**Hand-over after the customer visit: Bluetooth switch pusher robot**

The customer is a consumer brand that sells smart-home add-ons and has them made under contract. Its buyers rent or don't want an electrician. They want a small rechargeable robot that sits beside a wall rocker switch and presses either end of the rocker from a phone. Volume is 60,000 a year.

**The switch**
- Press either end with 8 N, 15 to 24 mm from the rocker's pivot line.
- The raised end stands up to 8 mm above the switch plate. The pressed end may finish flush with it.
- The rocker's near edge is up to 8 mm from our product's side. The rocker is at least 18 mm wide.
- People must still be able to use the switch by hand. If the robot stops halfway, they must be able to push it out of the way.

**Fitting**
- It goes on a flat area of 35 x 35 mm, without drilling or tools.
- At most 60 x 50 x 32 mm (32 off the wall) and 45 g.

**Use**
- The press is complete within 1 s of the command arriving.
- One month on a charge at 20 presses a day, and five years of that use.
- Charging from any USB-C lead at 5 V. Bluetooth 5.
- A status light, and a reset that isn't pressed by accident.
- Dry rooms, 0 to 40 °C. No water protection is asked for.

**The brand's own wishes**
- White, with no screws to be seen on the body.
- The contract maker must be able to reopen a unit that fails its final test.

**Design reasoning**

## What 8 N asks of the drive and the wall

Coordinates: x runs away from the switch, y along the rocker, z out from the wall.

The press can land up to 22.5 mm from the pivot line, so the drive must give 8 × 0.0225 = 0.18 N m. The wall pushes back: every press tries to peel the product off its plate. That makes the mounting a load case as serious as the gears. A press may also end in a stall, so the gears see the motor's current limit, not only 8 N.

## Pressing two ends with one motor

| Choice | Option | Verdict |
|---|---|---|
| Motion | One shaft with a two-ended lever | Chosen: one motor, and the rocker stays in view |
| | Two plungers | About 40 mm apart with 8 mm of stroke each. Their guides must stand over the rocker and hide it from the hand |
| | One arm, with a pad glued to the rocker for pulling | On a 10 x 10 mm pad, 8 N is 80 kPa at every second switching, and the buyer has a second piece to fit |
| Reduction | Four spur stages | Chosen |
| | Three spur stages | 279:1 needs 6.5 per stage, so a 9-tooth pinion needs a 59-tooth wheel of 9 mm radius. The case has 8 mm above the spindle |
| | Worm | A low-angle worm locks, so a flat cell could leave the switch blocked |

The lever is 45 mm long, with blocks centred 20.8 mm from the shaft. The shaft lies 13.6 mm above the wall, so a level block stands 10.35 mm up and clears an 8 mm rocker by 2.3 mm. At about 29° a block reaches the plate. The controller allows ±40°, and hard stops stand at ±50°. The lever lies 9.8 to 15 mm from the body's side, over the rocker.

## Fitting everything into 28 mm

The stack behind the gearbox sets the height:

- tape 1, floor 1.5, foam pad 0.5 and cell 8, which ends at 11 mm
- the motor on its flats, from 12.6 to 22.6 mm
- the board from 22.8 to 23.6 mm, with the radio up to 25.8 mm
- the lid's ceiling at 26.4 mm

The gearbox stands across the front. Its second gear idles on the output spindle, with the first gear and motor on one side and the third gear on the other. This leaves the rear floor to the cell.

## Torque from motor to lever

The motor is a brushed N20: 16,000 rpm, 2.1 mN m per ampere, 4.6 Ω. The stages are 9:40, 10:50, 14:31 and 9:51, together 279:1. I assume 60% efficiency.

- At the 0.64 A limit: (0.64 − 0.05) × 0.0021 × 279 × 0.6 = 0.21 N m, or 10 N at the middle of a block.
- 0.18 N m takes 0.56 A. That is a pulse; the steady rating is 0.07 N m at 0.25 A.
- With the cell down to 3.4 V: (3.4 − 0.56 × 4.6) / 0.0021 / 279 = 1.4 rad/s, or 80°/s. The 29° take under 0.4 s.

At the limit the tooth loads, from motor to output, are about 0.8, 2.8, 6.7 and 27 N. They choose the materials: plastic for the first two gears, metal for the last two. The output is a 120° sector whose ends meet the gear cover at the hard stops.

The steel spindle runs in two bronze bushes 10.6 mm apart. A 10 N press and the tooth load together put at most 47 N on the front bush (3.3 MPa) and 21 N on the rear one (6 MPa).

A hollow potentiometer on the spindle's tail reads the absolute angle, so the lever returns to level and leaves the rocker free. There is no brake; gear friction holds the balanced lever.

## A lever that carries load without clamped plastic

One arm is moulded in one with the shaft and enters the spindle by a 5 mm hexagon. The other arm's eye laps over the shaft's end on a 4.3 mm hexagon. Both hexagons are 0.03 mm tight. An M2 screw holds the stack, and its 19.5 mm shoulder seats on the spindle, so the preload stays in steel and the plastic cannot creep loose under it.

## Holding on, and holding together

Tape 35 mm square takes the peel. At its worst corner 8 N gives 8/1225 + 8 × (20.8 + 30.6)/7146 = 0.064 MPa. A stall at 10 N gives 10/1225 + 10 × 51.4/7146 = 0.08 MPa. Down at the plate the block's edge is 18 mm from the shaft, so the same torque presses 0.207/0.018 = 11.5 N: 11.5/1225 + 11.5 × (18 + 30.6)/7146 = 0.088 MPa. The foam holds 0.5 MPa, but this last value is over the usual design figure of 0.085, which is already meant for brief loads.

Inside, two screws hold the gearbox's ears, ribs guide its faces, and a saddle takes the thrust of its back.

The lid has four ramped hooks and two long legs that lock under square ledges. A pin through each of two windows in the underside frees the legs, and a blade in the rear seam lifts the lid.

## Pieces and processes

At 60,000 a year, moulds and dies suit most of the pieces.

| Piece | Material | Process | What it asks of the shape |
|---|---|---|---|
| Shell, lid | ABS | injection moulding | shell walls lean 1.4°; slides for openings and barbs |
| Shaft arm, eye arm | PC-ABS | injection moulding | drawn along the shaft; arms cored from behind |
| Gear housing, cover | acetal | injection moulding | bores on core pins, 0.6° draft |
| First gear | acetal | injection moulding | both tooth rows in one core |
| Second gear | PA6-GF30 | injection moulding | gate sunk in a notch of the hub |
| Third pinion | 11SMnPb30 | turned, hobbed, case-hardened, ground | journals in line with the teeth |
| Third wheel | brass C260 | stamped, reamed, hobbed | flat, 2 mm |
| Output sector | sintered steel | sintered, hobbed, hardened, bore ground | plain fan, teeth cut afterwards |
| Spindle | C10C | headed, tapped, ground | steps fall toward the rear |
| Bushes | phosphor bronze | turned, reamed | flanged |
| Board | FR4 | etched, placed, reflowed | two notches for leads |
| Tape, cell pad | foam | die-cut | flat |

Bought: motor and its brass pinion, 300 mAh cell with protection board, potentiometer, radio module, USB-C socket, reset switch, status light, plugs and sockets, gear pin and screws.

## Leads, assembly and reopening

Three leads from the cell, two from the motor and three from the potentiometer rise past the board's notches into plugs of different widths. None crosses the moving joint.

1. Build the gear train on the cover, close the housing over it, then add the potentiometer.
2. Stick the cell to the floor, lower the gearbox and screw it down.
3. Lower the board, slide it into the rear wall, screw it down and plug in.
4. Press in the shaft arm from outside, then the eye arm, and fit the lever screw.
5. Store the level reading, set the current limit, test, snap on the lid and apply the tape.

The cell tilts out with the gearbox in place.

## Against the brief

| Target | Verdict |
|---|---|
| 8 N at both ends | To be tested: 0.21 N m against 0.18 by calculation, but it falls short if gear efficiency is below 52%, and a 10 N limit at the plate leaves no margin |
| Rocker position and heights | Met if the tape's face is level with the switch plate: the block's lowest edge lies 18 to 22 mm from the pivot line, within 15 to 24, and reaches the plate. Ask the brand how far plates stand proud; the raised end has 2.3 mm to spare |
| Hand use, pushing it aside | To be tested: at rest the motor is left open, so a hand turns the lever against friction alone |
| 35 x 35 mm flat, no tools | Open: the 35 mm foot just fits, but a stall at the plate pulls its tape to 0.088 MPa by calculation, over the usual 0.085; the current limit must come down, and the tape's hold is to be tested |
| 60 x 50 x 32 mm | Met: 51.7 x 45 x 28 |
| 45 g | Met by estimate: 16 g bought and 22 g made, 38 g |
| Within 1 s | To be tested: the motion takes under 0.4 s at 3.4 V, which leaves 0.6 s for the radio |
| A month per charge | To be tested: 600 presses of 1 s at 0.56 A use 93 mAh, which leaves 0.29 mA for standby |
| Five years | 36,500 presses. The potentiometer is rated for 300,000 cycles; wear of the gears and the motor's brushes, and the aged cell's capacity, are to be tested |
| USB-C at 5 V, Bluetooth 5 | Met by the socket, with a 5.1 kΩ resistor on each CC pin, and by the radio module |
| Light, guarded reset | Met: the button lies behind a 2.2 mm hole, and the board's light behind a 1 mm one |
| 0 to 40 °C, dry | Charging is allowed from 0 to 45 °C; the drive is to be tested at both ends |
| White, no screws on the body | Met; the one visible screw is on the lever |
| Reopening | Met, once the unit is off the wall |
| 60,000 a year | Suits the processes chosen |

Besides the tape, two weak spots stay open:

- **Fastest mesh.** It tolerates only about 0.1 mm of centre error either way, so one moulding holds both the motor and the first gear's pin. Its centres must be measured on the first mouldings.
- **Sector's press fit.** It keeps the hardened ring in tension, an estimated 475 MPa at the tightest fit. Radii of 1 mm ease the corners, but the sintered steel's strength must be set against this figure. It needs a test, and a lighter fit if the ring cracks.

## Why the tape fills the flat area

A 30 mm tape would work above its usual design stress at every press, if only for a second at a time: 0.10 MPa at 8 N, and 0.137 MPa in a stall at the plate. Foot and tape therefore take the whole 35 mm square, and two notches in the tape leave the windows to the lid's legs open. Before release, the tape must pass its test on the wall.

The 0.088 MPa of a stall at the plate is at 60% gear efficiency; it passes 0.085 from 58% up. The final test therefore lowers a unit's current limit wherever a stall presses over 10 N. It must measure this at the plate, where 10 N pulls 0.076 MPa but leaves only 10 × 0.018 = 0.18 N m, so the limit has still to be worked out between tape and press.

design.py (build123d, millimetres) builds the pieces and their assembly, and ends with product, the parts list, where each made piece names the folder of its shop programs. Its other words: bodies: what moves as one, the first standing still; joins: how the copies of a body hold; joints: a tree, each at 0 in the pose drawn; holds_by: the pair that keeps a setting, or hand, or load; couples: gears, screws, belts and cables; cables: drawn only; order: each copy with the way it comes from, and how far; show: about six seconds of the product at work; stands: false if it is held, hung or bolted down; mounted: what a wall, door or bench holds; yearly: how many are made in a year; spec: the ratings, loads, sizes and flows of such a product; drives: what moves each axis; tools: tool points with their payload. Part 1 of 2:

FILE: design.py
"""Bluetooth switch pusher: a battery actuator, taped beside a wall rocker switch, that presses either end of the rocker.

x runs along the shaft, with the lever at -x; y runs along the level lever; z points away from the wall, which is z = 0.
Gearbox pieces are drawn along their own z (the product's x), their x and y being the product's y and z.
"""
import math

from build123d import *


DRAFT = 0.6  # degrees, on ribs, bosses and small mouldings
LEAD_IN, SMALL_LEAD_IN = 0.3, 0.2  # chamfers on bores, spigots and shaft ends

# Shell: a pillow, cut by four flats
HEIGHT = 28  # wall to top of the lid
WIDTH = 37  # over the flats, at the seam
SEAM_Z = 25.3
SEAM_R = 7.5  # corner radius at the seam
SHELL_DRAFT = 1.4  # degrees
BULGE = 1.2  # the pillow stands this far beyond the flats
CREST_Z, CREST_STEP = 21, 0.06  # the corners are fullest here, and the mould's parting leaves a line across them
HEEL_Z, HEEL_R = 7.3, 5.3  # start and radius of the lower rounding
HEEL_ANGLE, ROOM_HEEL_ANGLE = 18, 30  # outside and inside, the rounding runs out into a bevel toward the underside
FOOT_W, FOOT_R = 35, 6.5  # the flat underside
WALL = 1.5
ROOM_R = 5  # inside corner radius at the seam
AXIS_Z = 13.6
SHAFT_HOLE_D, SHAFT_HOLE_CHAMFER = 6.7, 0.15
TAPE_W, TAPE_R, TAPE_T = 35, 6.5, 1  # acrylic foam that holds 500 kPa in tension; a press pulls 64 kPa at a front corner
TAPE_NOTCH_W, TAPE_NOTCH_DEPTH = 4, 1.8  # leave the windows to the lid's legs open
FLOOR_Z = TAPE_T + WALL
ROOM_W = WIDTH - 2 * WALL
RIB_T = 1
GUIDE_Y, GUIDE_TOP, GUIDE_PLAY = 15.4, 21.5, 0.05  # the gearbox stands in a slot between two ribs of each side wall, and tips neither way
LEDGE_X, LEDGE_Y = 16.05, 5.6  # ribs under the board's rear edge, on each side of the charging socket
SADDLE_W, SADDLE_L, KERB_H = 1.5, 12, 2  # the gear housing's back rests on the saddle, and its foot stands against the kerb
PRY_Y, PRY_W, PRY_H, PRY_DEPTH = -8.5, 6, 0.6, 0.8  # notch in the rear seam, for a blade that lifts the lid
BOSS_X, BOSS_Y, BOSS_D, BOSS_TOP, BOSS_DEPTH = -14.4, 13.4, 3.4, 10.5, 5.5  # carry the gearbox

# Lid
LID_H = HEIGHT - SEAM_Z
LID_LAND = 0.15
SHOULDER_W, SHOULDER_H, SHOULDER_R = 2, 1.8, 4
RIM_R = 1  # edge of the raised panel
RECESS_W, RECESS_R, RECESS_DEPTH = 30.4, 4.5, 0.3
LID_WALL, LID_INNER_R = 1.3, 0.8
CEILING = LID_H - RECESS_DEPTH - LID_WALL
LIP_PLAY, LIP_T, LIP_H = 0.1, 1.1, 1.2
HOOK_W, HOOK_L, HOOK_TAPER, HOOK_AT = 3, 8, 1.5, 7  # four ramped hooks, well clear of the stiff corners, hold the lid down on its seam
BARB, BARB_L, BARB_LAND = 0.25, 1.5, 0.3
CATCH_DEPTH, CATCH_ANGLE, CATCH_PLAY, CATCH_GRIP = 0.25, 30, 0.25, 0.02  # pockets for the barbs; the angle is their roofs' to the pull
LATCH_X, LATCH_Z, LATCH_ROOT_T, LATCH_BARB = 0, 6.8, 1.6, 0.45  # two long legs lock it, under square ledges
LATCH_PLAY, LATCH_LIFT, LATCH_RAMP_L, LATCH_TIP_T = 0.05, 0.15, 1.9, 0.4  # the ramp spans the whole window
WINDOW_W, WINDOW_Z = 1, 2.6  # a pin frees each leg through its window in the underside
STOP_Y, STOP_PLAY, STOP_DROP = 10.6, 0.1, 3.2  # two ribs in front of the board back it against a plug's push

# Lever: the shaft with one arm, and a second arm whose eye laps over the shaft's end
LEVER_X = -33.2  # outer face
LEVER_L, LEVER_W = 45, 5.2
HUB_D = 6.5
NECK_T = 2.4  # depth of an arm at its block
BLOCK_L, BLOCK_H = 3.4, 6.5
BLOCK_INNER_R, BLOCK_OUTER_R, LEVER_EDGE_R = 0.9, 0.5, 0.2
EYE_T = 2.2
LAP_GAP, HORN = 0.25, 2.1  # each arm clears the other's hub, and ends this far from the axis
HEAD_RECESS_D, HEAD_RECESS_DEPTH, HEAD_RECESS_R = 4.1, 1.2, 0.3
ARM_WALL, POCKET_FROM, POCKET_TO, POCKET_R = 1.2, 4.8, 14, 0.4  # the arms are cored from behind
EYE_HEX, EYE_HEX_L = 4.3, 5
DRIVE_HEX, DRIVE_HEX_L = 5, 3.8
HEX_FIT, HEX_SHORT, LEVER_BORE = 0.03, 0.2, 2.6  # both hexagons are tight, and carry a press's torque and bending without preload
LEVER_HEAD_D, LEVER_HEAD_H = 3.8, 0.6
LEVER_SHOULDER_D, LEVER_SHOULDER_L = 2.5, 19.5  # the screw's shoulder seats on the spindle, so that its preload passes through steel only
LEVER_SCREW_D, LEVER_SCREW_PITCH, LEVER_SCREW_L = 2, 0.4, 22
REACH = (LEVER_L - BLOCK_L) / 2  # axis to the middle of a block
SWING, HARD_STOP = 40, 50  # degrees each way
PUSH_N = 8  # on a rocker

# Gear train, motor to lever: module, pinion's teeth, wheel's teeth, pinion's shift (the wheel's is the opposite)
STAGE_1 = (0.3, 9, 40, 0.4)
STAGE_2 = (0.3, 10, 50, 0.35)
STAGE_3 = (0.4, 14, 31, 0.45)
STAGE_4 = (0.3, 9, 51, 0.45)
STAGES = (STAGE_1, STAGE_2, STAGE_3, STAGE_4)
RATIO = math.prod(wheel / pinion for _, pinion, wheel, _ in STAGES)  # 279 to 1
PRESSURE_ANGLE = 20
PINION_ADDENDUM, ROOT_FILLET = 0.9, 0.3  # modules; the short addendum keeps a land on the shifted teeth
CUT, MOULDED_PINION, MOULDED_WHEEL = (1.25, 0.03), (1.35, 0.03), (1.35, 0.06)  # dedendum in modules, and backlash off each tooth
FAST_BIAS, SLOW_BIAS = 0.02, -0.03  # on the centres: the first two meshes stand wide, so that no play closes them; their load opens the last two
SECTOR_TEETH, SECTOR_BACK_R = 17, 5.3
SECTOR_ROOT_R = 1  # where the fan meets its back, which the press fit keeps in tension
SECTOR_ANGLE = SECTOR_TEETH * 360 / STAGE_4[2]
THIRD_WAY, FIRST_WAY, MOTOR_WAY = -20, 202, 95  # degrees: spindle to third gear, spindle to first gear, first gear to motor

# Places along the gearbox, from the face where housing and cover meet
SPLIT_X = -11.5
SPINDLE_FRONT, SPINDLE_SHOULDER, SPINDLE_END = -4.8, 5.9, 9.9
SECTOR_AT, SECTOR_T = -2.6, 2.5
THIRD_PINION_AT, THIRD_WHEEL_AT, THIRD_WHEEL_T = -2.95, 0.35, 2
SECOND_AT, SECOND_WHEEL_AT, SECOND_WHEEL_T = 0.1, 2.9, 1.7
FIRST_AT, FIRST_WHEEL_AT, FIRST_WHEEL_T = 2.3, 5.1, 0.9
MOTOR_PINION_AT, MOTOR_PINION_L = 4.6, 2
END_FLOAT = 0.1  # each way; overlapping wheels stand further apart than their floats and tilts together

# Shafts and bearings
JOURNAL_D, SEAT_D, AXLE_D, TAIL_D = 8, 7, 3, 2  # the spindle's steps
TAIL_FLAT = 0.5  # from the axis; it turns the angle sensor
THREAD_DEPTH, TAP_DRILL_D, TAP_DRILL_DEPTH = 3.4, 1.6, 4.1  # M2, from the socket's floor
ARBOR_D, ARBOR_END_D, ARBOR_FRONT, ARBOR_END = 2, 1.7, -4.5, 7
PIN_D, PIN_L, PIN_AT = 1, 8, -0.4
SECOND_HUB_D = 4.7
GATE_WELL_W, GATE_WELL_DEPTH = 1.6, 0.5  # notches in the ends of that hub and of the drive hexagon keep the gates' vestiges below those faces
RUNNING_PLAY, PRESS_FIT = 0.04, 0.03
WHEEL_FIT, SECTOR_FIT, MOTOR_FIT = 0.02, 0.03, 0.01  # of the third wheel and the sector on their ground seats, and of the motor's pinion
BUSH_FIT = 0.09  # in acetal; flanges and shoulders keep the bushes in as well
MOULDED_PLAY, GEAR_PLAY, PEG_PLAY = 0.1, 0.06, 0.06  # of the arbor in the case, of a moulded gear on its axle, and of a peg in its hole
FRONT_BUSH = (JOURNAL_D, 10, 2.1, 11, 0.35)  # bore, outside, length, flange, flange's thickness
REAR_BUSH = (TAIL_D, 4, 1.7, 5, 0.4)

# Angle sensor: a hollow-shaft servo potentiometer on the housing's back
SENSOR_W, SENSOR_END, SENSOR_T = 7, 4.5, 2  # round toward the motor, square at its terminals
SENSOR_HUB_D, SENSOR_DISC_D, SENSOR_DISC_T = 3.4, 5.2, 0.8
SENSOR_PEGS, SENSOR_PEG_D, SENSOR_PEG_L = [(3.4, -2.4), (3.4, 2.4)], 1, 1.1
SENSOR_PITCH, SENSOR_LUG_W, SENSOR_LUG_L = 1.5, 0.8, 1.5

# Gear housing and cover
CASE_W, CASE_TOP, CASE_BOTTOM = 32.6, 9, -10.9
CASE_TOP_R, CASE_BOTTOM_R = 3.5, 7.8
CASE_WALL, CASE_DEPTH, BACK_T, COVER_T = 1, 6.4, 1.3, 1.1
POCKET_DEPTH, POCKET_WALL = 3.05, 0.9  # for the sector and its pinion
TIP_CLEARANCE = 0.25
CASE_SCREWS = [(-7, 7.2), (8.3, 7.2)]  # the first stands clear of the motor's pinion
PEGS, PEG_D, PEG_L, PEG_WALL = [(5.3, 7.6), (0, -9.4)], 1.2, 1.4, 0.7
LUG_OUTER, LUG_BOTTOM = 13.6, 6.1
POST_Y, POST_AT = 11.8, 1.9  # the board's screws
EAR_W, EAR_T = 3.4, 2  # the cover's ears rest on the shell's bosses
LUG_R, THRUST_D, PIN_POST_D, PIN_BOSS_H, FRONT_BOSS_D = 1.2, 2.8, 2.6, 0.7, 12.4

# Thread-forming screws for plastics, with flat ends: diameter, pitch, length, head, head's height
CASE_SCREW = (1.7, 0.6, 6, 3.2, 1.4)
BOARD_SCREW = (1.4, 0.45, 4, 2.6, 1)
PILOT_D, CLEARANCE_D, CASE_PILOT_DEPTH = 1.35, 1.9, 5.5
BOARD_PILOT_D, BOARD_HOLE_D = 1.1, 1.6

# N20 motor, with its standard face
MOTOR_D, MOTOR_FLATS, MOTOR_L = 12, 10, 15
MOTOR_BOSS_D, MOTOR_BOSS_H, MOTOR_SHAFT_D, MOTOR_SHAFT_L = 4, 0.7, 1, 3.2
MOTOR_SCREW_D, MOTOR_SCREW_PITCH, MOTOR_SCREW_L, MOTOR_SCREWS_APART = 1.6, 0.35, 3, 9
MOTOR_CLEARANCE_D, MOTOR_THREAD_L = 1.8, 2.3
TERMINALS_APART, TERMINAL_T, TERMINAL_W, TERMINAL_L = 8, 0.3, 1.5, 2
MOTOR_TAIL_D, MOTOR_TAIL_H = 5, 1  # its rear bearing
ARMATURE_D, ARMATURE_AT, ARMATURE_L, ARMATURE_FLOAT = 6.6, 2.5, 9.5, 0.1
MOTOR_RPM, MOTOR_OHMS, MOTOR_NM_PER_A, GEAR_EFFICIENCY = 16000, 4.6, 0.0021, 0.6
IDLE_A, STEADY_A, LIMIT_A = 0.05, 0.25, 0.64  # the winding still takes the limit from a cell that is down to 3.4 V

# Cell 801725 and its pad; it lies behind the angle sensor, and tilts out from under the motor with the gearbox in place
CELL_T, CELL_W, CELL_L = 8, 17, 26.5
CELL_GUARD_T, CELL_GUARD_W, CELL_GUARD_L = 4, 15, 3.5  # its protection board
CELL_X = 7
PAD_W, PAD_L, PAD_R, PAD_T = 12, 20, 2, 0.5

# Circuit board and what is soldered to it
BOARD_W, BOARD_T, BOARD_R, BOARD_REAR, BOARD_Z = 30, 0.8, 3, 16.7, 22.8
NOTCH_X, SENSOR_NOTCH_X, NOTCH_Y, NOTCH_R = -1, 8.6, 13.2, 0.8  # the leads come up past these two edges
USB_W, USB_H, USB_L, USB_MOUTH_W, USB_MOUTH_H, USB_X = 8.94, 3.2, 6.8, 8.34, 2.56, 14.5  # USB-C receptacle
USB_Y = 1  # beside the motor's end
USB_DEPTH, TONGUE_W, TONGUE_T, TONGUE_L = 6.2, 6.69, 0.7, 5
USB_PLAY, RELIEF_W, RELIEF_H, RELIEF_R, RELIEF_DEPTH = 0.2, 12.6, 6.6, 2, 0.4  # the relief takes a USB-C plug's 12.35 x 6.5 grip
RESET_X, RESET_Y, RESET_T, RESET_W, RESET_H = 14.6, 9.7, 2.6, 4.5, 3.3  # Alps SKRT
BUTTON_W, BUTTON_H, BUTTON_L, BUTTON_STEM_L, BUTTON_TRAVEL = 2, 1.2, 0.8, 1, 0.2
RESET_HOLE_D, DISH_D, DISH_DEPTH = 2.2, 3.8, 0.55  # leads a pen's tip to the button
LIGHT_Y, LIGHT_D, LIGHT_DROP = 2 * USB_Y - RESET_Y, 1, 0.4  # the blue light's hole
LIGHT_L, LIGHT_W, LIGHT_H = 1.1, 1.6, 0.6  # the light itself
RADIO_AT, RADIO_W, RADIO_L, RADIO_H = (-0.5, 7), 10, 16, 2.2
CELL_SOCKET_AT, MOTOR_SOCKET_AT, SENSOR_SOCKET_AT = (3.4, -10.2), (13, -10.2), (11.6, 10.2)
SOCKET_PITCH, SOCKET_L, SOCKET_H, SOCKET_BASE_T, PLUG_GRIP = 1.2, 4.3, 1.4, 0.25, 0.015  # JST ACH
LEAD_D = 0.6
BOARD_SLIDE = 1.15  # the board is lowered this far forward, then slid into the rear wall

CORNER = WIDTH / 2 - SEAM_R  # the pillow's corners turn about (CORNER, CORNER)
BACK = CASE_DEPTH + BACK_T  # the motor's and the sensor's seat
BACK_X = SPLIT_X + BACK
BOARD_FRONT = BOARD_REAR - BOARD_W
BOARD_SCREWS = [(SPLIT_X + POST_AT, side * POST_Y) for side in (-1, 1)]
BOARD_TOP = BOARD_Z + BOARD_T
SADDLE_TOP = AXIS_Z + CASE_BOTTOM + (BACK_X - SADDLE_W - SPLIT_X) * math.tan(math.radians(DRAFT))
CELL_Z = FLOOR_Z + PAD_T
BASE = (Align.CENTER, Align.CENTER, Align.MIN)
HANG = (Align.CENTER, Align.CENTER, Align.MAX)


def tan(degrees):
    return math.tan(math.radians(degrees))


def polar(radius, degrees, centre=(0, 0)):
    return centre[0] + radius * math.cos(math.radians(degrees)), centre[1] + radius * math.sin(math.radians(degrees))


def lean(z):
    """How far the shell's walls have drawn in at height z."""
    return (SEAM_Z - z) * tan(SHELL_DRAFT)


def drafted(outline, height, angle=DRAFT):
    """An outline on z = 0, drawn out to height with its walls leaning in."""
    with BuildPart(mode=Mode.PRIVATE) as prism:
        extrude(outline, amount=height, dir=(0, 0, 1))
        walls = prism.faces() - prism.faces().filter_by(Plane.XY)
        draft(walls, Plane.XY, math.copysign(1, height) * angle)
    return prism.part


def bore(diameter, depth, lead_in=LEAD_IN):
    """A hole from z = 0 toward +z, with a chamfer at its mouth."""
    with BuildPart(mode=Mode.PRIVATE) as hole:
        Cylinder(diameter / 2, depth, align=BASE)
        Cone(diameter / 2 + lead_in, diameter / 2, lead_in, align=BASE)
    return hole.part


def centres(stage, bias):
    module, pinion, wheel, _ = stage
    return module * (pinion + wheel) / 2 + bias


def pinion_tip(stage):
    module, pinion, _, shift = stage
    return module * (pinion / 2 + PINION_ADDENDUM + shift)


def wheel_tip(stage):
    module, _, wheel, shift = stage
    return module * (wheel / 2 + 1 - shift)


def meshed(turn, teeth, other_teeth, way):
    """The turn at which a gear, lying toward way, meshes with one that stands at turn."""
    return way + 180 + 180 / other_teeth - (turn - way) * teeth / other_teeth


MAIN_AXIS = (0, 0)
THIRD_AXIS = polar(centres(STAGE_4, SLOW_BIAS), THIRD_WAY)
FIRST_AXIS = polar(centres(STAGE_2, FAST_BIAS), FIRST_WAY)
MOTOR_AXIS = polar(centres(STAGE_1, FAST_BIAS), MOTOR_WAY, FIRST_AXIS)
MOTOR_SCREWS = [(MOTOR_AXIS[0] + side * MOTOR_SCREWS_APART / 2, MOTOR_AXIS[1]) for side in (-1, 1)]
THIRD_TURN = meshed(THIRD_WAY, STAGE_4[2], STAGE_4[1], THIRD_WAY)
SECOND_TURN = meshed(THIRD_TURN, STAGE_3[2], STAGE_3[1], THIRD_WAY + 180)
FIRST_TURN = meshed(SECOND_TURN, STAGE_2[2], STAGE_2[1], FIRST_WAY)
MOTOR_TURN = meshed(FIRST_TURN, STAGE_1[2], STAGE_1[1], MOTOR_WAY)


# Shell and lid

def pillow(profile, corner):
    """A half profile (radius, height), carried round a square whose corners turn about (corner, corner)."""
    with BuildPart() as quarter:
        with BuildSketch(Plane.XZ.shift_origin((corner, 0, 0)).offset(-corner)) as section:
            add(profile)
        revolve(axis=Axis((corner, corner, 0), (0, 0, 1)), revolution_arc=90)
        extrude(section.sketch, amount=2 * corner)
    span = profile.bounding_box()
    with BuildPart() as body:
        with Locations((0, 0, span.min.Y)):
            Box(2 * corner, 2 * corner, span.size.Y, align=BASE)
        with PolarLocations(0, 4):
            add(quarter.part)
    return body.part


def heel(radius, angle):
    """A point on a lower rounding that is concentric with the shell's."""
    return polar(radius, -angle, (SEAM_R + BULGE - lean(HEEL_Z) - HEEL_R, HEEL_Z))


def shell_flats():
    with BuildPart() as flats:
        with BuildSketch(Plane.XY.offset(SEAM_Z)):
            Rectangle(WIDTH, WIDTH)
        extrude(amount=-SEAM_Z, taper=SHELL_DRAFT)
    return flats.part


def shell_skin():
    start, end = heel(HEEL_R, 0), heel(HEEL_R, HEEL_ANGLE)
    crest, rim = (SEAM_R + BULGE - lean(CREST_Z), CREST_Z), (SEAM_R + 0.05, SEAM_Z)
    step = (crest[0] - CREST_STEP, CREST_Z)
    with BuildSketch() as profile:
        with BuildLine():
            Polyline(rim, (0, SEAM_Z), (0, end[1]), end)
            RadiusArc(end, start, -HEEL_R)
            Polyline(start, crest, step)
            TangentArc(step, rim, tangent=(-tan(SHELL_DRAFT), 1))
        make_face()
    with BuildPart() as skin:
        with BuildSketch(Plane.XY.offset(TAPE_T)):
            RectangleRounded(FOOT_W, FOOT_W, FOOT_R)
        with BuildSketch(Plane.XY.offset(end[1])):
            RectangleRounded(2 * (CORNER + end[0]), 2 * (CORNER + end[0]), end[0])
        loft(ruled=True)
        add(pillow(profile.sketch, CORNER))
        add(shell_flats(), mode=Mode.INTERSECT)
    return skin.part


def shell_room():
    end = heel(HEEL_R - WALL, ROOM_HEEL_ANGLE)
    corner = ROOM_W / 2 - ROOM_R
    foot_r = end[0] - (end[1] - FLOOR_Z) * tan(ROOM_HEEL_ANGLE) + CORNER - corner
    knee_z = FLOOR_Z + (ROOM_R - lean(HEEL_Z) - foot_r) / tan(ROOM_HEEL_ANGLE)
    with BuildSketch() as profile:
        Polygon((0, FLOOR_Z), (foot_r, FLOOR_Z), (ROOM_R - lean(knee_z), knee_z), (ROOM_R, SEAM_Z), (0, SEAM_Z), align=None)
        fillet(profile.vertices().filter_by(lambda v: v.X > 0 and v.Y < HEEL_Z), WALL)
    return pillow(profile.sketch, corner)


def side_planes(x, z):
    """Two level planes, their x pointing out through the side walls."""
    return [Plane(origin=(x, 0, z), x_dir=(0, side, 0), z_dir=(0, 0, 1)) for side in (-1, 1)]


def hook_planes(z):
    """One level plane for each of the lid's hooks, its x pointing out through the wall."""
    front = [Plane(origin=(0, side * HOOK_AT, z), x_dir=(-1, 0, 0), z_dir=(0, 0, 1)) for side in (-1, 1)]
    return front + side_planes(HOOK_AT, z)


def gearbox_seat():
    """Two ribs on each side wall, snug at the height of the gearbox's ears; a kerb and a saddle on the floor."""
    front, rear = SPLIT_X - COVER_T - GUIDE_PLAY, BACK_X + GUIDE_PLAY
    flare = (GUIDE_TOP - BOSS_TOP) * tan(DRAFT)
    with BuildPart(mode=Mode.PRIVATE) as seat:
        with BuildSketch(Plane.XY.offset(GUIDE_TOP)):
            with Locations(((front + rear) / 2, 0)):
                with GridLocations(rear - front + 2 * flare + RIB_T, 2 * (GUIDE_Y + WALL), 2, 2):
                    Rectangle(RIB_T, 2 * WALL)
        extrude(amount=TAPE_T - GUIDE_TOP, taper=-DRAFT)
        with Locations((rear + RIB_T / 2, 0, TAPE_T)):
            Box(RIB_T, SADDLE_L, WALL + KERB_H, align=BASE)
        mouths = seat.edges().filter_by(Axis.Y).filter_by_position(Axis.X, front - RIB_T / 2, rear + RIB_T / 2)
        chamfer(mouths.filter_by(lambda e: e.center().Z > FLOOR_Z), LEAD_IN)
        with Locations((rear, 0, SADDLE_TOP)):
            Box(SADDLE_W + GUIDE_PLAY, SADDLE_L, WALL, align=(Align.MAX, Align.CENTER, Align.MAX))
    return seat.part


def shell_fittings():
    """Bosses and ribs, each standing down from its top into the wall."""
    with BuildPart() as fittings:
        for side in (-1, 1):
            with BuildSketch(Plane.XY.offset(BOSS_TOP)):
                with Locations((BOSS_X - BOSS_D / 2, side * (BOSS_Y + BOSS_D / 2))):
                    RectangleRounded(2 * BOSS_D, 2 * BOSS_D, BOSS_D / 2)
            extrude(amount=TAPE_T - BOSS_TOP, taper=-DRAFT)
            with BuildSketch(Plane.XY.offset(BOARD_Z)):
                with Locations((LEDGE_X + WALL, USB_Y + side * LEDGE_Y)):
                    Rectangle(2 * WALL, RIB_T)
            extrude(amount=TAPE_T - BOARD_Z, taper=-DRAFT)
        add(gearbox_seat())
    return fittings.part


def shaft_hole():
    face = -WIDTH / 2 + lean(AXIS_Z)
    r, mouth = SHAFT_HOLE_D / 2, SHAFT_HOLE_CHAMFER
    with BuildPart() as hole:
        with BuildSketch(Plane.XY.offset(AXIS_Z)):
            Polygon((face - 1, 0), (face + 2, 0), (face + 2, r), (face + mouth, r), (face - 1, r + mouth + 1), align=None)
        revolve(axis=Axis((0, 0, AXIS_Z), (1, 0, 0)))
    return hole.part


def rear_openings():
    """For the charging socket, the reset button and the light."""
    usb, button = (USB_Y, BOARD_Z - USB_H / 2), (RESET_Y, BOARD_Z - RESET_H / 2)
    with BuildPart() as openings:
        with BuildSketch(Plane.YZ.offset(ROOM_W / 2 - 0.5)):
            with Locations(usb):
                RectangleRounded(USB_W + 2 * USB_PLAY, USB_H + 2 * USB_PLAY, USB_H / 2 - USB_PLAY)
            with Locations(button):
                Circle(RESET_HOLE_D / 2)
            with Locations((LIGHT_Y, BOARD_Z - LIGHT_DROP)):
                Circle(LIGHT_D / 2)
        extrude(amount=2 * WALL)
        with BuildSketch(Plane.YZ.offset(WIDTH / 2 - lean(usb[1]) - RELIEF_DEPTH)):
            with Locations(usb):
                RectangleRounded(RELIEF_W, RELIEF_H, RELIEF_R)
        extrude(amount=1)
        with Locations(Plane.YZ.offset(WIDTH / 2 - lean(button[1]) - DISH_DEPTH)):
            with Locations(button):
                Cone(DISH_D / 2 - DISH_DEPTH, DISH_D / 2 + DISH_DEPTH, 2 * DISH_DEPTH, align=BASE)
    return openings.part


def catch_pockets():
    """Shallow, with roofs that slope as gently as the barbs do: the shell strips off its core, and the lid can be prised off."""
    top = SEAM_Z - HOOK_L + BARB_L
    wall, deep, foot = hook_face(HOOK_L - BARB_L) - CATCH_GRIP, ROOM_W / 2 - lean(top) + CATCH_DEPTH, top - BARB_L - CATCH_PLAY
    with BuildPart() as pocket:
        with BuildSketch(Plane.XZ):
            Polygon((wall, top), (wall - CATCH_DEPTH, top), (wall - CATCH_DEPTH, foot), (deep, foot), (deep, top - (deep - wall) / tan(CATCH_ANGLE)), align=None)
        extrude(amount=HOOK_W / 2 + CATCH_PLAY, both=True)
    with BuildPart() as pockets:
        with Locations(*hook_planes(0)):
            add(pocket.part)
    return pockets.part


def latch_windows():
    """Each runs from a ledge down through the underside, so that the ledge is no undercut."""
    outer = ROOM_W / 2 - lean(LATCH_Z) + LATCH_BARB - LATCH_PLAY
    with BuildPart() as windows:
        for plane in side_planes(LATCH_X, LATCH_Z):
            with BuildSketch(plane):
                with Locations((outer - WINDOW_W / 2, 0)):
                    Rectangle(WINDOW_W, HOOK_W + 2 * CATCH_PLAY)
            extrude(amount=-LATCH_Z, taper=-DRAFT)
            with BuildSketch(plane.offset(WINDOW_Z - LATCH_Z)):  # the wall ends square beside the window
                with Locations((outer - WINDOW_W / 4, 0)):
                    Rectangle(WALL, HOOK_W + 2 * CATCH_PLAY, align=(Align.MIN, Align.CENTER))
            extrude(amount=-WINDOW_Z, taper=-DRAFT)
    return windows.part


def make_shell():
    with BuildPart() as hollow:
        add(shell_room())
        add(shell_fittings(), mode=Mode.SUBTRACT)
    with BuildPart() as shell:
        add(shell_skin())
        add(hollow.part, mode=Mode.SUBTRACT)
        with Locations((BOSS_X, BOSS_Y, BOSS_TOP), (BOSS_X, -BOSS_Y, BOSS_TOP)):
            CounterSinkHole(PILOT_D / 2, CLEARANCE_D / 2, BOSS_DEPTH, 90)
        add([shaft_hole(), rear_openings(), catch_pockets(), latch_windows()], mode=Mode.SUBTRACT)
        with Locations((WIDTH / 2, PRY_Y, SEAM_Z)):
            Box(2 * PRY_DEPTH, PRY_W, 2 * PRY_H, mode=Mode.SUBTRACT)
    return shell.part


def make_lid():
    step = (SEAM_R - SHOULDER_W, SHOULDER_H)
    crown = (step[0] - RIM_R, LID_H)
    lip = ROOM_W / 2 - LIP_PLAY
    with BuildSketch() as outside:
        with BuildLine():
            Polyline(crown, (0, LID_H), (0, 0), (SEAM_R, 0), (SEAM_R, LID_LAND))
            RadiusArc((SEAM_R, LID_LAND), step, -SHOULDER_R)
            TangentArc(crown, step, tangent=(1, 0))
        make_face()
    with BuildSketch() as inside:
        r = ROOM_R - LIP_PLAY - LIP_T
        Polygon((0, -LIP_H), (r + LIP_H * tan(DRAFT), -LIP_H), (r, 0), (r - RIM_R, CEILING), (0, CEILING), align=None)
        fillet(inside.vertices().filter_by(lambda v: v.X > 0).sort_by(Axis.Y)[-1], LID_INNER_R)
    with BuildPart() as lid:
        add(pillow(outside.sketch, CORNER))
        with BuildSketch(Plane.XY.offset(LID_H)):
            RectangleRounded(RECESS_W, RECESS_W, RECESS_R)
        extrude(amount=-RECESS_DEPTH, taper=45, mode=Mode.SUBTRACT)
        with BuildSketch():
            RectangleRounded(2 * lip, 2 * lip, ROOM_R - LIP_PLAY)
        extrude(amount=-LIP_H, taper=SHELL_DRAFT)
        add(pillow(inside.sketch, ROOM_W / 2 - ROOM_R), mode=Mode.SUBTRACT)
        with Locations(*hook_planes(0)):
            add(lid_hook())
        with Locations(*side_planes(LATCH_X, 0)):
            add(lid_latch())
        with GridLocations(0, 2 * STOP_Y, 1, 2):
            add(board_stop())
    return lid.part


def board_stop():
    """A rib that runs from the lid's front lip to the board's edge."""
    front, rear = LIP_PLAY + LIP_T / 2 - ROOM_W / 2, BOARD_FRONT - STOP_PLAY
    with BuildPart(mode=Mode.PRIVATE) as stop:
        with BuildSketch(Plane.XY.offset(-STOP_DROP)):
            with Locations(((front + rear) / 2, 0)):
                Rectangle(rear - front, RIB_T)
        extrude(amount=STOP_DROP + CEILING, taper=-DRAFT)
        chamfer(stop.edges().filter_by(Axis.Y).group_by(Axis.Z)[0].sort_by(Axis.X)[-1], 2 * LEAD_IN)
    return stop.part


def lid_latch():
    """A leg that follows the wall down to its ledge."""
    catch = LATCH_Z - LATCH_LIFT - SEAM_Z
    tip = catch - BARB_LAND - LATCH_RAMP_L
    top, outer, inner = hook_face(LIP_H), ROOM_W / 2 - lean(LATCH_Z) - LATCH_PLAY, ROOM_W / 2 - LIP_PLAY - LATCH_ROOT_T
    toe = inner + (CEILING - tip) * tan(DRAFT)
    with BuildPart(mode=Mode.PRIVATE) as latch:
        with BuildSketch(Plane.XZ):
            Polygon((inner, CEILING), (toe, tip), (toe + LATCH_TIP_T, tip), (outer + LATCH_BARB, catch - BARB_LAND),
                    (outer + LATCH_BARB, catch), (outer, catch), (top, -LIP_H), (top - LIP_T / 2, CEILING), align=None)
        extrude(amount=HOOK_W, both=True)
        with BuildSketch(Plane.XY.offset(CEILING)):
            with Locations((outer, 0)):
                Rectangle(4 * LIP_T, HOOK_W)
        extrude(amount=tip - CEILING, taper=DRAFT, mode=Mode.INTERSECT)
    return latch.part


def hook_face(depth):
    """A hook's outer face, that far below the seam."""
    return ROOM_W / 2 - LIP_PLAY - LIP_H * tan(SHELL_DRAFT) - (depth - LIP_H) * tan(DRAFT)


def lid_hook():
    inner = ROOM_W / 2 - LIP_PLAY - LIP_T + LIP_H * tan(DRAFT)
    catch = HOOK_L - BARB_L
    crest = catch + BARB / tan(CATCH_ANGLE)
    with BuildPart(mode=Mode.PRIVATE) as hook:
        with BuildSketch(Plane.XZ):
            Polygon((inner, -LIP_H), (inner + (HOOK_L - LIP_H) * tan(HOOK_TAPER), -HOOK_L), (hook_face(HOOK_L), -HOOK_L), (hook_face(catch) + BARB, -crest - BARB_LAND),
                    (hook_face(catch) + BARB, -crest), (hook_face(catch), -catch), (hook_face(LIP_H), -LIP_H), align=None)
        extrude(amount=HOOK_W, both=True)
        with BuildSketch(Plane.XY.offset(-LIP_H)):
            with Locations((hook_face(0), 0)):
                Rectangle(4 * LIP_T, HOOK_W)
        extrude(amount=-HOOK_L, taper=DRAFT, mode=Mode.INTERSECT)
    return hook.part


def make_mounting_tape():
    with BuildPart() as tape:
        with BuildSketch():
            RectangleRounded(TAPE_W, TAPE_W, TAPE_R)
            with Locations((LATCH_X, -TAPE_W / 2), (LATCH_X, TAPE_W / 2)):
                Rectangle(TAPE_NOTCH_W, 2 * TAPE_NOTCH_DEPTH, mode=Mode.SUBTRACT)
        extrude(amount=TAPE_T)
    return tape.part


# Lever; each arm lies along +x, with its outer face on z = 0

def arm_depth(x):
    """Half the depth of an arm, x from the axis."""
    neck = LEVER_L / 2 - BLOCK_L
    return NECK_T / 2 + (HUB_D - NECK_T) / 2 * (neck - x) / neck


def arm_blank():
    """Hub, tapered arm and block, cored from behind."""
    neck = LEVER_L / 2 - BLOCK_L
    tangent = math.degrees(math.atan2(NECK_T / 2, neck) + math.acos(HUB_D / 2 / math.hypot(neck, NECK_T / 2)))
    with BuildSketch() as outline:
        with BuildLine():
            ThreePointArc(polar(HUB_D / 2, tangent), (-HUB_D / 2, 0), polar(HUB_D / 2, -tangent))
            Polyline(polar(HUB_D / 2, -tangent), (neck, -NECK_T / 2), (neck, NECK_T / 2), polar(HUB_D / 2, tangent))
        make_face()
        with Locations((neck + BLOCK_L / 2, 0)):
            Rectangle(BLOCK_L, BLOCK_H)
        corners = outline.vertices().filter_by(lambda v: v.X > HUB_D and abs(v.Y) > NECK_T).group_by(Axis.X)
        fillet(corners[0], BLOCK_INNER_R)
        fillet(outline.vertices().group_by(Axis.X)[-1], BLOCK_OUTER_R)
    with BuildPart() as arm:
        add(drafted(outline.sketch, LEVER_W))
        ends = arm.faces().filter_by(Axis.Z).sort_by(Axis.Z)
        fillet(ends[0].edges() + ends[-1].edges().filter_by(lambda e: e.center().X > HUB_D), LEVER_EDGE_R)
        with BuildSketch(Plane.XY.offset(LEVER_W)) as pocket:
            near, far = arm_depth(POCKET_FROM) - ARM_WALL, arm_depth(POCKET_TO) - ARM_WALL
            Polygon((POCKET_FROM, -near), (POCKET_TO, -far), (POCKET_TO, far), (POCKET_FROM, near), align=None)
            fillet(pocket.vertices(), POCKET_R)
        extrude(amount=ARM_WALL - LEVER_W, taper=DRAFT, mode=Mode.SUBTRACT)
    return arm.part


def lap_outline():
    """What an arm gives up to the other arm's hub."""
    with BuildSketch(mode=Mode.PRIVATE) as lap:
        Circle(HUB_D / 2 + LAP_GAP)
        Rectangle(2 * HORN, 2 * HUB_D)
    return lap.sketch


def hexagon(across_flats):
    with BuildSketch(mode=Mode.PRIVATE) as outline:
        RegularPolygon(across_flats / 2, 6, major_radius=False)
    return outline.sketch


def make_shaft_arm():
    shoulder = SPLIT_X + SPINDLE_FRONT - LEVER_X
    with BuildPart() as arm:
        add(arm_blank())
        extrude(lap_outline(), amount=EYE_T, mode=Mode.SUBTRACT)
        with BuildSketch(Plane.XY.offset(EYE_T)):
            Circle(HUB_D / 2 - EYE_T * tan(DRAFT))
        extrude(amount=shoulder - EYE_T, taper=DRAFT)
        with BuildSketch(Plane.XY.offset(shoulder)):
            add(hexagon(DRIVE_HEX + HEX_FIT))
        extrude(amount=DRIVE_HEX_L - HEX_SHORT)
        chamfer(arm.faces().sort_by(Axis.Z)[-1].edges(), LEAD_IN)
        with Locations((DRIVE_HEX / 2, 0, shoulder + DRIVE_HEX_L - HEX_SHORT)):
            Box(DRIVE_HEX, GATE_WELL_W, GATE_WELL_DEPTH, align=HANG, mode=Mode.SUBTRACT)
        with BuildSketch(Plane.XY.offset(EYE_T)):
            add(hexagon(EYE_HEX))
        extrude(amount=EYE_HEX_L, taper=DRAFT, mode=Mode.SUBTRACT)
        with BuildSketch(Plane.XY.offset(shoulder + DRIVE_HEX_L)):
            Circle(LEVER_BORE / 2)
        extrude(amount=EYE_T - shoulder - DRIVE_HEX_L, taper=-DRAFT, mode=Mode.SUBTRACT)
    return arm.part


def make_eye_arm():
    with BuildPart() as arm:
        add(arm_blank())
        with BuildSketch(Plane.XY.offset(EYE_T)):
            add(lap_outline())
        extrude(amount=LEVER_W, mode=Mode.SUBTRACT)
        with BuildSketch(Plane.XY.offset(EYE_T)):
            add(hexagon(EYE_HEX + HEX_FIT))
        extrude(amount=EYE_HEX_L - HEX_SHORT, taper=DRAFT)
        chamfer(arm.edges(Select.LAST).group_by(Axis.Z)[-1], LEAD_IN)
        Cylinder(HEAD_RECESS_D / 2, HEAD_RECESS_DEPTH, align=BASE, mode=Mode.SUBTRACT)
        fillet(arm.faces().sort_by(Axis.Z)[0].inner_wires()[0].edges(), HEAD_RECESS_R)
        Hole(LEVER_BORE / 2)
    return arm.part


# Gears; each has a tooth on +x

def gear_outline(module, teeth, shift, tip, dedendum, backlash):
    """A blank less its gaps, which have involute flanks and rounded roots."""
    pressure = math.radians(PRESSURE_ANGLE)
    base = module * teeth / 2 * math.cos(pressure)
    root, blend = module * (teeth / 2 - dedendum + shift), module * ROOT_FILLET

    def half_gap(radius):
        roll = math.acos(min(base / radius, 1))
        half = (math.pi / 2 - 2 * shift * math.tan(pressure) + backlash / module) / teeth
        return math.degrees(half - math.tan(pressure) + pressure + math.tan(roll) - roll)

    def flank(radius, side):
        return polar(radius, side * half_gap(radius))

    knee, end = root + blend, tip + module / 20
    start = base if base > knee + blend / 4 else knee
    floor = half_gap(knee) - math.degrees(blend / root)
    with BuildSketch(mode=Mode.PRIVATE) as gap:
        with BuildLine():
            for side in (-1, 1):
                RadiusArc(polar(root, side * floor), flank(knee, side), side * blend)
                if start > knee:
                    Line(flank(knee, side), flank(start, side))
                Spline(*[flank(start + (end - start) * (k / 4) ** 1.5, side) for k in range(5)])
            ThreePointArc(polar(root, -floor), (root, 0), polar(root, floor))
            Polyline(flank(end, -1), (end + module / 2, 0), flank(end, 1))
        make_face()
    with BuildSketch(mode=Mode.PRIVATE) as outline:
        Circle(tip)
        with PolarLocations(0, teeth, start_angle=180 / teeth):
            add(gap.sketch, mode=Mode.SUBTRACT)
    return outline.sketch


def pinion_outline(stage, form):
    return gear_outline(stage[0], stage[1], stage[3], pinion_tip(stage), *form)


def wheel_outline(stage, form):
    return gear_outline(stage[0], stage[2], -stage[3], wheel_tip(stage), *form)


def fan_outline(radius, angle, back_radius, root_radius):
    """A fan about +x on a round back, rounded where they meet."""
    with BuildSketch(mode=Mode.PRIVATE) as outline:
        with BuildLine():
            ThreePointArc(polar(radius, -angle / 2), (radius, 0), polar(radius, angle / 2))
            Polyline(polar(radius, angle / 2), (0, 0), polar(radius, -angle / 2))
        make_face()
        Circle(back_radius)
        fillet(outline.vertices().sort_by_distance((0, 0, 0))[:2], root_radius)
    return outline.sketch


def make_first_gear():
    with BuildPart() as gear:
        extrude(pinion_outline(STAGE_2, MOULDED_PINION), amount=FIRST_WHEEL_AT - FIRST_AT)
        with BuildSketch(Plane.XY.offset(FIRST_WHEEL_AT - FIRST_AT)):
            add(wheel_outline(STAGE_1, MOULDED_WHEEL))
        extrude(amount=FIRST_WHEEL_T)
        add(bore(PIN_D + GEAR_PLAY, ARBOR_SHOULDER - FIRST_AT, SMALL_LEAD_IN), mode=Mode.SUBTRACT)
    return gear.part


def make_second_gear():
    with BuildPart() as gear:
        extrude(pinion_outline(STAGE_3, MOULDED_PINION), amount=SECOND_WHEEL_AT - SECOND_AT)
        with BuildSketch(Plane.XY.offset(SECOND_WHEEL_AT - SECOND_AT)):
            add(wheel_outline(STAGE_2, MOULDED_WHEEL))
        extrude(amount=SECOND_WHEEL_T)
        Cylinder(SECOND_HUB_D / 2, SPINDLE_SHOULDER - SECOND_AT, align=BASE)
        add(bore(AXLE_D, SPINDLE_SHOULDER - SECOND_AT), mode=Mode.SUBTRACT)
        with Locations((SECOND_HUB_D / 2, 0, SPINDLE_SHOULDER - SECOND_AT)):
            Box(SECOND_HUB_D, GATE_WELL_W, GATE_WELL_DEPTH, align=HANG, mode=Mode.SUBTRACT)
    return gear.part


def make_third_wheel():
    with BuildPart() as wheel:
        extrude(wheel_outline(STAGE_3, CUT), amount=THIRD_WHEEL_T)
        Hole(ARBOR_D / 2)
    return wheel.part


ARBOR_SHOULDER = FIRST_WHEEL_AT + FIRST_WHEEL_T
ARBOR_STEPS = [(ARBOR_D - MOULDED_PLAY, ARBOR_FRONT, THIRD_PINION_AT),  # diameter, from, to
               (ARBOR_D + WHEEL_FIT, THIRD_WHEEL_AT, THIRD_WHEEL_AT + THIRD_WHEEL_T),
               (ARBOR_D - RUNNING_PLAY, THIRD_WHEEL_AT + THIRD_WHEEL_T, ARBOR_SHOULDER),
               (ARBOR_END_D - MOULDED_PLAY, ARBOR_SHOULDER, ARBOR_END)]


def make_third_pinion():
    with BuildPart() as pinion:
        for diameter, start, end in ARBOR_STEPS:
            with Locations((0, 0, start)):
                Cylinder(diameter / 2, end - start, align=BASE)
        with BuildSketch(Plane.XY.offset(THIRD_PINION_AT)):
            add(pinion_outline(STAGE_4, CUT))
        extrude(amount=THIRD_WHEEL_AT - THIRD_PINION_AT)
        ends = pinion.edges().sort_by(Axis.Z)
        chamfer([ends[0], ends[-1]], SMALL_LEAD_IN)
    return pinion.part


def sector_outline():
    return fan_outline(wheel_tip(STAGE_4), SECTOR_ANGLE, SECTOR_BACK_R, SECTOR_ROOT_R)


def make_output_sector():
    with BuildPart() as sector:
        with BuildSketch():
            add(wheel_outline(STAGE_4, CUT))
            add(fan_outline(wheel_tip(STAGE_4) + 1, SECTOR_ANGLE, SECTOR_BACK_R, SECTOR_ROOT_R), mode=Mode.INTERSECT)
        extrude(amount=SECTOR_T)
        Hole(SEAT_D / 2)
    return sector.part


SEAT_END = SECOND_AT - END_FLOAT
SPINDLE_STEPS = [(JOURNAL_D - RUNNING_PLAY, SPINDLE_FRONT, SECTOR_AT),  # diameter, from, to
                 (SEAT_D + SECTOR_FIT, SECTOR_AT, SEAT_END),
                 (AXLE_D - GEAR_PLAY, SEAT_END, SPINDLE_SHOULDER),
                 (TAIL_D - RUNNING_PLAY, SPINDLE_SHOULDER, SPINDLE_END)]
SOCKET_FLOOR = SPINDLE_FRONT + DRIVE_HEX_L


def make_spindle():
    with BuildPart() as spindle:
        for diameter, start, end in SPINDLE_STEPS:
            with Locations((0, 0, start)):
                Cylinder(diameter / 2, end - start, align=BASE)
        rims = spindle.edges().filter_by(GeomType.CIRCLE).group_by(Axis.Z)
        chamfer([rims[k].sort_by(SortBy.RADIUS)[-1] for k in (0, 2, -1)], LEAD_IN)
        with BuildSketch(Plane.XY.offset(SPINDLE_FRONT)):
            add(hexagon(DRIVE_HEX))
        extrude(amount=DRIVE_HEX_L, mode=Mode.SUBTRACT)
        with Locations((0, 0, SOCKET_FLOOR)):
            Cylinder(LEVER_SCREW_D / 2, THREAD_DEPTH, align=BASE, mode=Mode.SUBTRACT)
            Cylinder(TAP_DRILL_D / 2, TAP_DRILL_DEPTH, align=BASE, mode=Mode.SUBTRACT)
        with Locations((0, 0, SOCKET_FLOOR + TAP_DRILL_DEPTH)):
            Cone(TAP_DRILL_D / 2, 0, TAP_DRILL_D / 2 / tan(59), align=BASE, mode=Mode.SUBTRACT)
        with Locations((0, TAIL_FLAT + TAIL_D / 2, BACK)):
            Box(TAIL_D, TAIL_D, SPINDLE_END - BACK, align=BASE, mode=Mode.SUBTRACT)
    return spindle.part


# Gear case; both halves have their origin on the spindle's axis, in the face where they meet

def case_outline(inset=0.0):
    with BuildSketch(mode=Mode.PRIVATE) as outline:
        with Locations((0, (CASE_TOP + CASE_BOTTOM) / 2)):
            Rectangle(CASE_W - 2 * inset, CASE_TOP - CASE_BOTTOM - 2 * inset)
        fillet(outline.vertices().group_by(Axis.Y)[0], CASE_BOTTOM_R - inset)
        fillet(outline.vertices().group_by(Axis.Y)[-1], CASE_TOP_R - inset)
    return outline.sketch


def board_seats():
    """One plane on each of the housing's two seats for the board, its z pointing up."""
    return [Plane(origin=(y, BOARD_Z - AXIS_Z, POST_AT), x_dir=(1, 0, 0), z_dir=(0, 1, 0)) for _, y in BOARD_SCREWS]

def make_gear_housing():
    """The motor's boss and the first gear's pin are both tight in this half, which fixes the fastest mesh."""
    thrust = ARBOR_SHOULDER + END_FLOAT
    with BuildSketch() as lugs:
        with Locations(*CASE_SCREWS):
            Circle(BOSS_D / 2)
        for (screw, _), side in zip(CASE_SCREWS, (-1, 1)):
            inner = abs(screw) - LUG_R
            with Locations((side * (inner + LUG_OUTER) / 2, LUG_BOTTOM + BOSS_D)):
                RectangleRounded(LUG_OUTER - inner, 2 * BOSS_D, LUG_R)
        with Locations(PEGS[0]):
            Circle(PEG_D)
            Rectangle(2 * PEG_D, 2 * PEG_D, align=(Align.MIN, Align.CENTER))
        with Locations((PEGS[1][0], PEGS[1][1] - PEG_D)):
            SlotCenterToCenter(2 * PEG_D, PEG_D + 2 * PEG_WALL, rotation=90)
    with BuildPart() as chamber:
        with BuildSketch(mode=Mode.PRIVATE) as room:
            add(case_outline(CASE_WALL))
            add(lugs.sketch, mode=Mode.SUBTRACT)
        add(drafted(room.sketch, CASE_DEPTH))
    with BuildPart() as housing:
        add(drafted(case_outline(), BACK))
        add(chamber.part, mode=Mode.SUBTRACT)
        with Locations((*FIRST_AXIS, CASE_DEPTH), (*THIRD_AXIS, CASE_DEPTH)):  # thrust faces
            Cylinder(THRUST_D / 2, CASE_DEPTH - thrust, align=HANG)
        with Locations((*FIRST_AXIS, BACK)):
            Cylinder(PIN_POST_D / 2, PIN_BOSS_H, align=BASE)
        with Locations(*board_seats()):
            Cylinder(BOSS_D / 2, CASE_WALL, align=HANG)
            CounterSinkHole(BOARD_PILOT_D / 2, BOARD_SCREW[0] / 2, BOARD_Z - AXIS_Z - LUG_BOTTOM + 0.5, 90)
        with Locations((*FIRST_AXIS, thrust)):  # both bores are blind toward the cell
            add(bore(PIN_D - PRESS_FIT, PIN_AT + PIN_L + END_FLOAT - thrust, SMALL_LEAD_IN), mode=Mode.SUBTRACT)
        with Locations(THIRD_AXIS):
            Cylinder(ARBOR_END_D / 2, ARBOR_END + END_FLOAT, align=BASE, mode=Mode.SUBTRACT)
        with Locations((0, 0, CASE_DEPTH)):
            add(bore(REAR_BUSH[1] - BUSH_FIT, REAR_BUSH[2], SMALL_LEAD_IN), mode=Mode.SUBTRACT)
        with Locations((0, 0, BACK)):
            with Locations(MOTOR_AXIS):
                CounterSinkHole((MOTOR_BOSS_D - PRESS_FIT) / 2, MOTOR_BOSS_D / 2 + SMALL_LEAD_IN, BACK_T, 90)
            with Locations(*MOTOR_SCREWS):
                Hole(MOTOR_CLEARANCE_D / 2, BACK_T)
            with Locations(*SENSOR_PEGS):
                Hole((SENSOR_PEG_D - BUSH_FIT) / 2, BACK_T)
        with Locations(Plane.XY.reverse()):
            with Locations(*[(x, -y) for x, y in CASE_SCREWS]):
                CounterSinkHole(PILOT_D / 2, CLEARANCE_D / 2, CASE_PILOT_DEPTH, 90)
            with Locations(*[(x, -y) for x, y in PEGS]):
                CounterSinkHole(PEG_D / 2, PEG_D / 2 + MOULDED_PLAY, PEG_L + LEAD_IN, 90)
    return housing.part


def pocket_outline(grow=0.0):
    """Room for the sector and its pinion; the fan's two ends are the lever's hard stops."""
    with BuildSketch(mode=Mode.PRIVATE) as outline:
        radius = wheel_tip(STAGE_4) + TIP_CLEARANCE
        add(fan_outline(radius, SECTOR_ANGLE + 2 * HARD_STOP, SECTOR_BACK_R + TIP_CLEARANCE, SECTOR_ROOT_R - TIP_CLEARANCE), rotation=THIRD_WAY)
        with Locations(THIRD_AXIS):
            Circle(pinion_tip(STAGE_4) + TIP_CLEARANCE)
        if grow:
            offset(amount=grow)
    return outline.sketch


def ear_planes():
    """One plane on top of each of the cover's ears, its z pointing up."""
    return [Plane(origin=(side * BOSS_Y, BOSS_TOP + EAR_T - AXIS_Z, BOSS_X - SPLIT_X), x_dir=(1, 0, 0), z_dir=(0, 1, 0)) for side in (-1, 1)]


def make_gear_cover():
    front = POCKET_DEPTH + COVER_T
    bush_end = POCKET_DEPTH + FRONT_BUSH[2] - FRONT_BUSH[4]
    with BuildPart() as cover:
        extrude(case_outline(), amount=-COVER_T)
        add(drafted(pocket_outline(POCKET_WALL), -front))
        Cylinder(FRONT_BOSS_D / 2, bush_end, align=HANG)
        with Locations(THIRD_AXIS):
            Cylinder(ARBOR_D / 2 + CASE_WALL, -ARBOR_FRONT + END_FLOAT, align=HANG)
        for plane in ear_planes():
            with BuildSketch(plane):
                Circle(EAR_W / 2)
                Rectangle(EAR_W, SPLIT_X - BOSS_X - COVER_T / 2, align=(Align.CENTER, Align.MAX))
            extrude(amount=-EAR_T)
        add(drafted(pocket_outline(), -POCKET_DEPTH), mode=Mode.SUBTRACT)
        with Locations(FIRST_AXIS):  # post that steadies the first gear's pin
            Cylinder(PIN_POST_D / 2, FIRST_AT - END_FLOAT, align=BASE)
        with Locations(Location((*FIRST_AXIS, FIRST_AT - END_FLOAT), (180, 0, 0))):
            add(bore(PIN_D + PEG_PLAY, FIRST_AT - END_FLOAT - PIN_AT, SMALL_LEAD_IN), mode=Mode.SUBTRACT)
        with Locations(*PEGS):
            Cylinder((PEG_D - PEG_PLAY) / 2, PEG_L, align=BASE)
        for place, diameter in [(MAIN_AXIS, FRONT_BUSH[1] - BUSH_FIT), (THIRD_AXIS, ARBOR_D)]:
            with Locations(Location((*place, -POCKET_DEPTH), (180, 0, 0))):
                add(bore(diameter, POCKET_DEPTH, SMALL_LEAD_IN), mode=Mode.SUBTRACT)
        with Locations(*CASE_SCREWS):
            Hole(CLEARANCE_D / 2)
        with Locations(*ear_planes()):
            Hole(CLEARANCE_D / 2, EAR_T)
    return cover.part


# Bushes

def flanged_bush(bore, outside, length, flange, flange_t):
    """The flange's bearing face lies on z = 0, the sleeve points to -z."""
    with BuildPart() as bush:
        Cylinder(outside / 2, length - flange_t, align=HANG)
        chamfer(bush.edges().sort_by(Axis.Z)[0], SMALL_LEAD_IN)
        Cylinder(flange / 2, flange_t, align=BASE)
        Hole(bore / 2)
    return bush.part


def make_front_bush():
    return flanged_bush(*FRONT_BUSH)


def make_rear_bush():
    return flanged_bush(*REAR_BUSH)


# Board and cell pad

def board_outline():
    with BuildSketch() as outline:
        with Locations((BOARD_REAR - BOARD_W / 2, 0)):
            Rectangle(BOARD_W, BOARD_W)
        with Locations((NOTCH_X, -NOTCH_Y)):
            Rectangle(BOARD_W, BOARD_W, align=(Align.MIN, Align.MAX), mode=Mode.SUBTRACT)
        with Locations((SENSOR_NOTCH_X, NOTCH_Y)):
            Rectangle(BOARD_W, BOARD_W, align=(Align.MIN, Align.MIN), mode=Mode.SUBTRACT)
        fillet(outline.vertices().filter_by(lambda v: v.X > NOTCH_X - 1), NOTCH_R)
        fillet(outline.vertices().group_by(Axis.X)[0], BOARD_R)
    return outline.sketch


def make_circuit_board():
    with BuildPart() as board:
        extrude(board_outline(), amount=BOARD_T)
        with Locations(*BOARD_SCREWS):
            Hole(BOARD_HOLE_D / 2)
    return board.part


def make_cell_pad():
    with BuildPart() as pad:
        with BuildSketch():
            RectangleRounded(PAD_W, PAD_L, PAD_R)
        extrude(amount=PAD_T)
    return pad.part


# Bought parts

def make_gear_pin():
    with BuildPart() as pin:
        Cylinder(PIN_D / 2, PIN_L, align=BASE)
        chamfer(pin.edges().filter_by(GeomType.CIRCLE), 0.1)
    return pin.part


def make_angle_sensor():
    """Its seat lies on z = 0, its terminals point to +x."""
    with BuildPart() as sensor:
        with BuildSketch():
            Circle(SENSOR_W / 2)
            Rectangle(SENSOR_END, SENSOR_W, align=(Align.MIN, Align.CENTER))
        extrude(amount=SENSOR_T)
        with Locations(*SENSOR_PEGS):
            Cylinder(SENSOR_PEG_D / 2, SENSOR_PEG_L, align=HANG)
        chamfer(sensor.edges().group_by(Axis.Z)[0], SMALL_LEAD_IN)
        with Locations((SENSOR_END + SENSOR_LUG_L / 2, 0, SENSOR_T / 2)):
            with GridLocations(0, SENSOR_PITCH, 1, 3):
                Box(SENSOR_LUG_L, SENSOR_LUG_W, TERMINAL_T)
        with Locations((0, 0, SENSOR_T / 2)):
            Cylinder(SENSOR_DISC_D / 2 + MOULDED_PLAY, SENSOR_DISC_T + MOULDED_PLAY, mode=Mode.SUBTRACT)
        Hole((SENSOR_HUB_D + MOULDED_PLAY) / 2)
    return sensor.part


def make_sensor_rotor():
    """Its D hole is a push fit on the spindle's flat."""
    with BuildPart() as rotor:
        with Locations((0, 0, SENSOR_T / 2)):
            Cylinder(SENSOR_HUB_D / 2, SENSOR_T - 2 * SMALL_LEAD_IN)
            Cylinder(SENSOR_DISC_D / 2, SENSOR_DISC_T)
        with BuildSketch():
            Circle(TAIL_D / 2)
            with Locations((0, TAIL_FLAT + TAIL_D / 2)):
                Rectangle(TAIL_D, TAIL_D, mode=Mode.SUBTRACT)
        extrude(amount=SENSOR_T, mode=Mode.SUBTRACT)
    return rotor.part


def cross_screw(diameter, length, head_d, head_h, crown, shoulder=None):
    with BuildPart() as screw:
        Cylinder(head_d / 2, head_h, align=BASE)
        fillet(screw.edges().sort_by(Axis.Z)[-1], crown)
        Cylinder(diameter / 2, length, align=HANG)
        chamfer(screw.faces().sort_by(Axis.Z)[0].edges(), 0.1 * diameter)
        if shoulder:
            Cylinder(shoulder[0] / 2, shoulder[1], align=HANG)
        with BuildSketch(Plane.XY.offset(head_h)):
            Rectangle(diameter, 0.28 * diameter)
            Rectangle(0.28 * diameter, diameter)
        extrude(amount=-0.4 * diameter, taper=12, mode=Mode.SUBTRACT)
    return screw.part


def make_lever_screw():
    return cross_screw(LEVER_SCREW_D, LEVER_SCREW_L, LEVER_HEAD_D, LEVER_HEAD_H, 0.2, (LEVER_SHOULDER_D, LEVER_SHOULDER_L))


def make_case_screw():
    return cross_screw(CASE_SCREW[0], *CASE_SCREW[2:], 0.6)


def make_board_screw():
    return cross_screw(BOARD_SCREW[0], *BOARD_SCREW[2:], 0.5)


def make_motor_screw():
    return cross_screw(MOTOR_SCREW_D, MOTOR_SCREW_L, 2 * MOTOR_SCREW_D, 1.3, 0.7)


def make_motor_can():
    """The face lies on z = 0, the can runs to +z."""
    with BuildPart() as can:
        with BuildSketch():
            Circle(MOTOR_D / 2)
            Rectangle(MOTOR_D + 1, MOTOR_FLATS, mode=Mode.INTERSECT)
        extrude(amount=MOTOR_L)
        fillet(can.faces().sort_by(Axis.Z)[0].edges(), 0.3)
        Cylinder(MOTOR_BOSS_D / 2, MOTOR_BOSS_H, align=HANG)
        with Locations((0, 0, MOTOR_L)):
            Cylinder(MOTOR_TAIL_D / 2, MOTOR_TAIL_H, align=BASE)
            with GridLocations(TERMINALS_APART, 0, 2, 1):
                Box(TERMINAL_T, TERMINAL_W, TERMINAL_L, align=BASE)
        with GridLocations(MOTOR_SCREWS_APART, 0, 2, 1):
            Cylinder(MOTOR_SCREW_D / 2, MOTOR_THREAD_L, align=BASE, mode=Mode.SUBTRACT)
        with Locations((0, 0, ARMATURE_AT - ARMATURE_FLOAT)):
            Cylinder(ARMATURE_D / 2 + 0.2, ARMATURE_L + 2 * ARMATURE_FLOAT, align=BASE, mode=Mode.SUBTRACT)
        Hole(MOTOR_SHAFT_D / 2 + 0.02)
    return can.part


def make_motor_rotor():
    with BuildPart() as rotor:
        with Locations((0, 0, -MOTOR_SHAFT_L)):
            Cylinder(MOTOR_SHAFT_D / 2, MOTOR_SHAFT_L + MOTOR_L + 0.8, align=BASE)
        ends = rotor.edges().sort_by(Axis.Z)
        chamfer([ends[0], ends[-1]], 0.1)
        with Locations((0, 0, ARMATURE_AT)):
            Cylinder(ARMATURE_D / 2, ARMATURE_L, align=BASE)
    return rotor.part


def make_motor_pinion():
    with BuildPart() as pinion:
        extrude(pinion_outline(STAGE_1, CUT), amount=MOTOR_PINION_L)
        Hole((MOTOR_SHAFT_D - MOTOR_FIT) / 2)
    return pinion.part


def make_cell():
    with BuildPart() as cell:
        with Locations((0, CELL_GUARD_L / 2, 0)):
            Box(CELL_W, CELL_L - CELL_GUARD_L, CELL_T, align=BASE)
        fillet(cell.edges().filter_by(Axis.Y), 0.3 * CELL_T)
        fillet(cell.faces().sort_by(Axis.Y)[-1].edges(), 0.8)
    return cell.part


def make_cell_guard():
    with BuildPart() as guard:
        with Locations((0, (CELL_GUARD_L - CELL_L) / 2, CELL_T / 2)):
            Box(CELL_GUARD_W, CELL_GUARD_L, CELL_GUARD_T)
        fillet(guard.faces().sort_by(Axis.Y)[0].edges(), 0.5)
    return guard.part


def make_charging_socket():
    """Hangs from z = 0, its mouth toward +x."""
    middle = Plane.YZ.shift_origin((0, 0, -USB_H / 2))
    with BuildPart() as socket:
        with BuildSketch(middle):
            RectangleRounded(USB_W, USB_H, USB_H / 2 - 0.2)
        extrude(amount=USB_L / 2, both=True)
        with BuildSketch(middle.offset(USB_L / 2)):
            SlotOverall(USB_MOUTH_W, USB_MOUTH_H)
        extrude(amount=-USB_DEPTH, mode=Mode.SUBTRACT)
        with BuildSketch(middle.offset(USB_L / 2 - USB_DEPTH)):
            Rectangle(TONGUE_W, TONGUE_T)
        extrude(amount=TONGUE_L)
    return socket.part
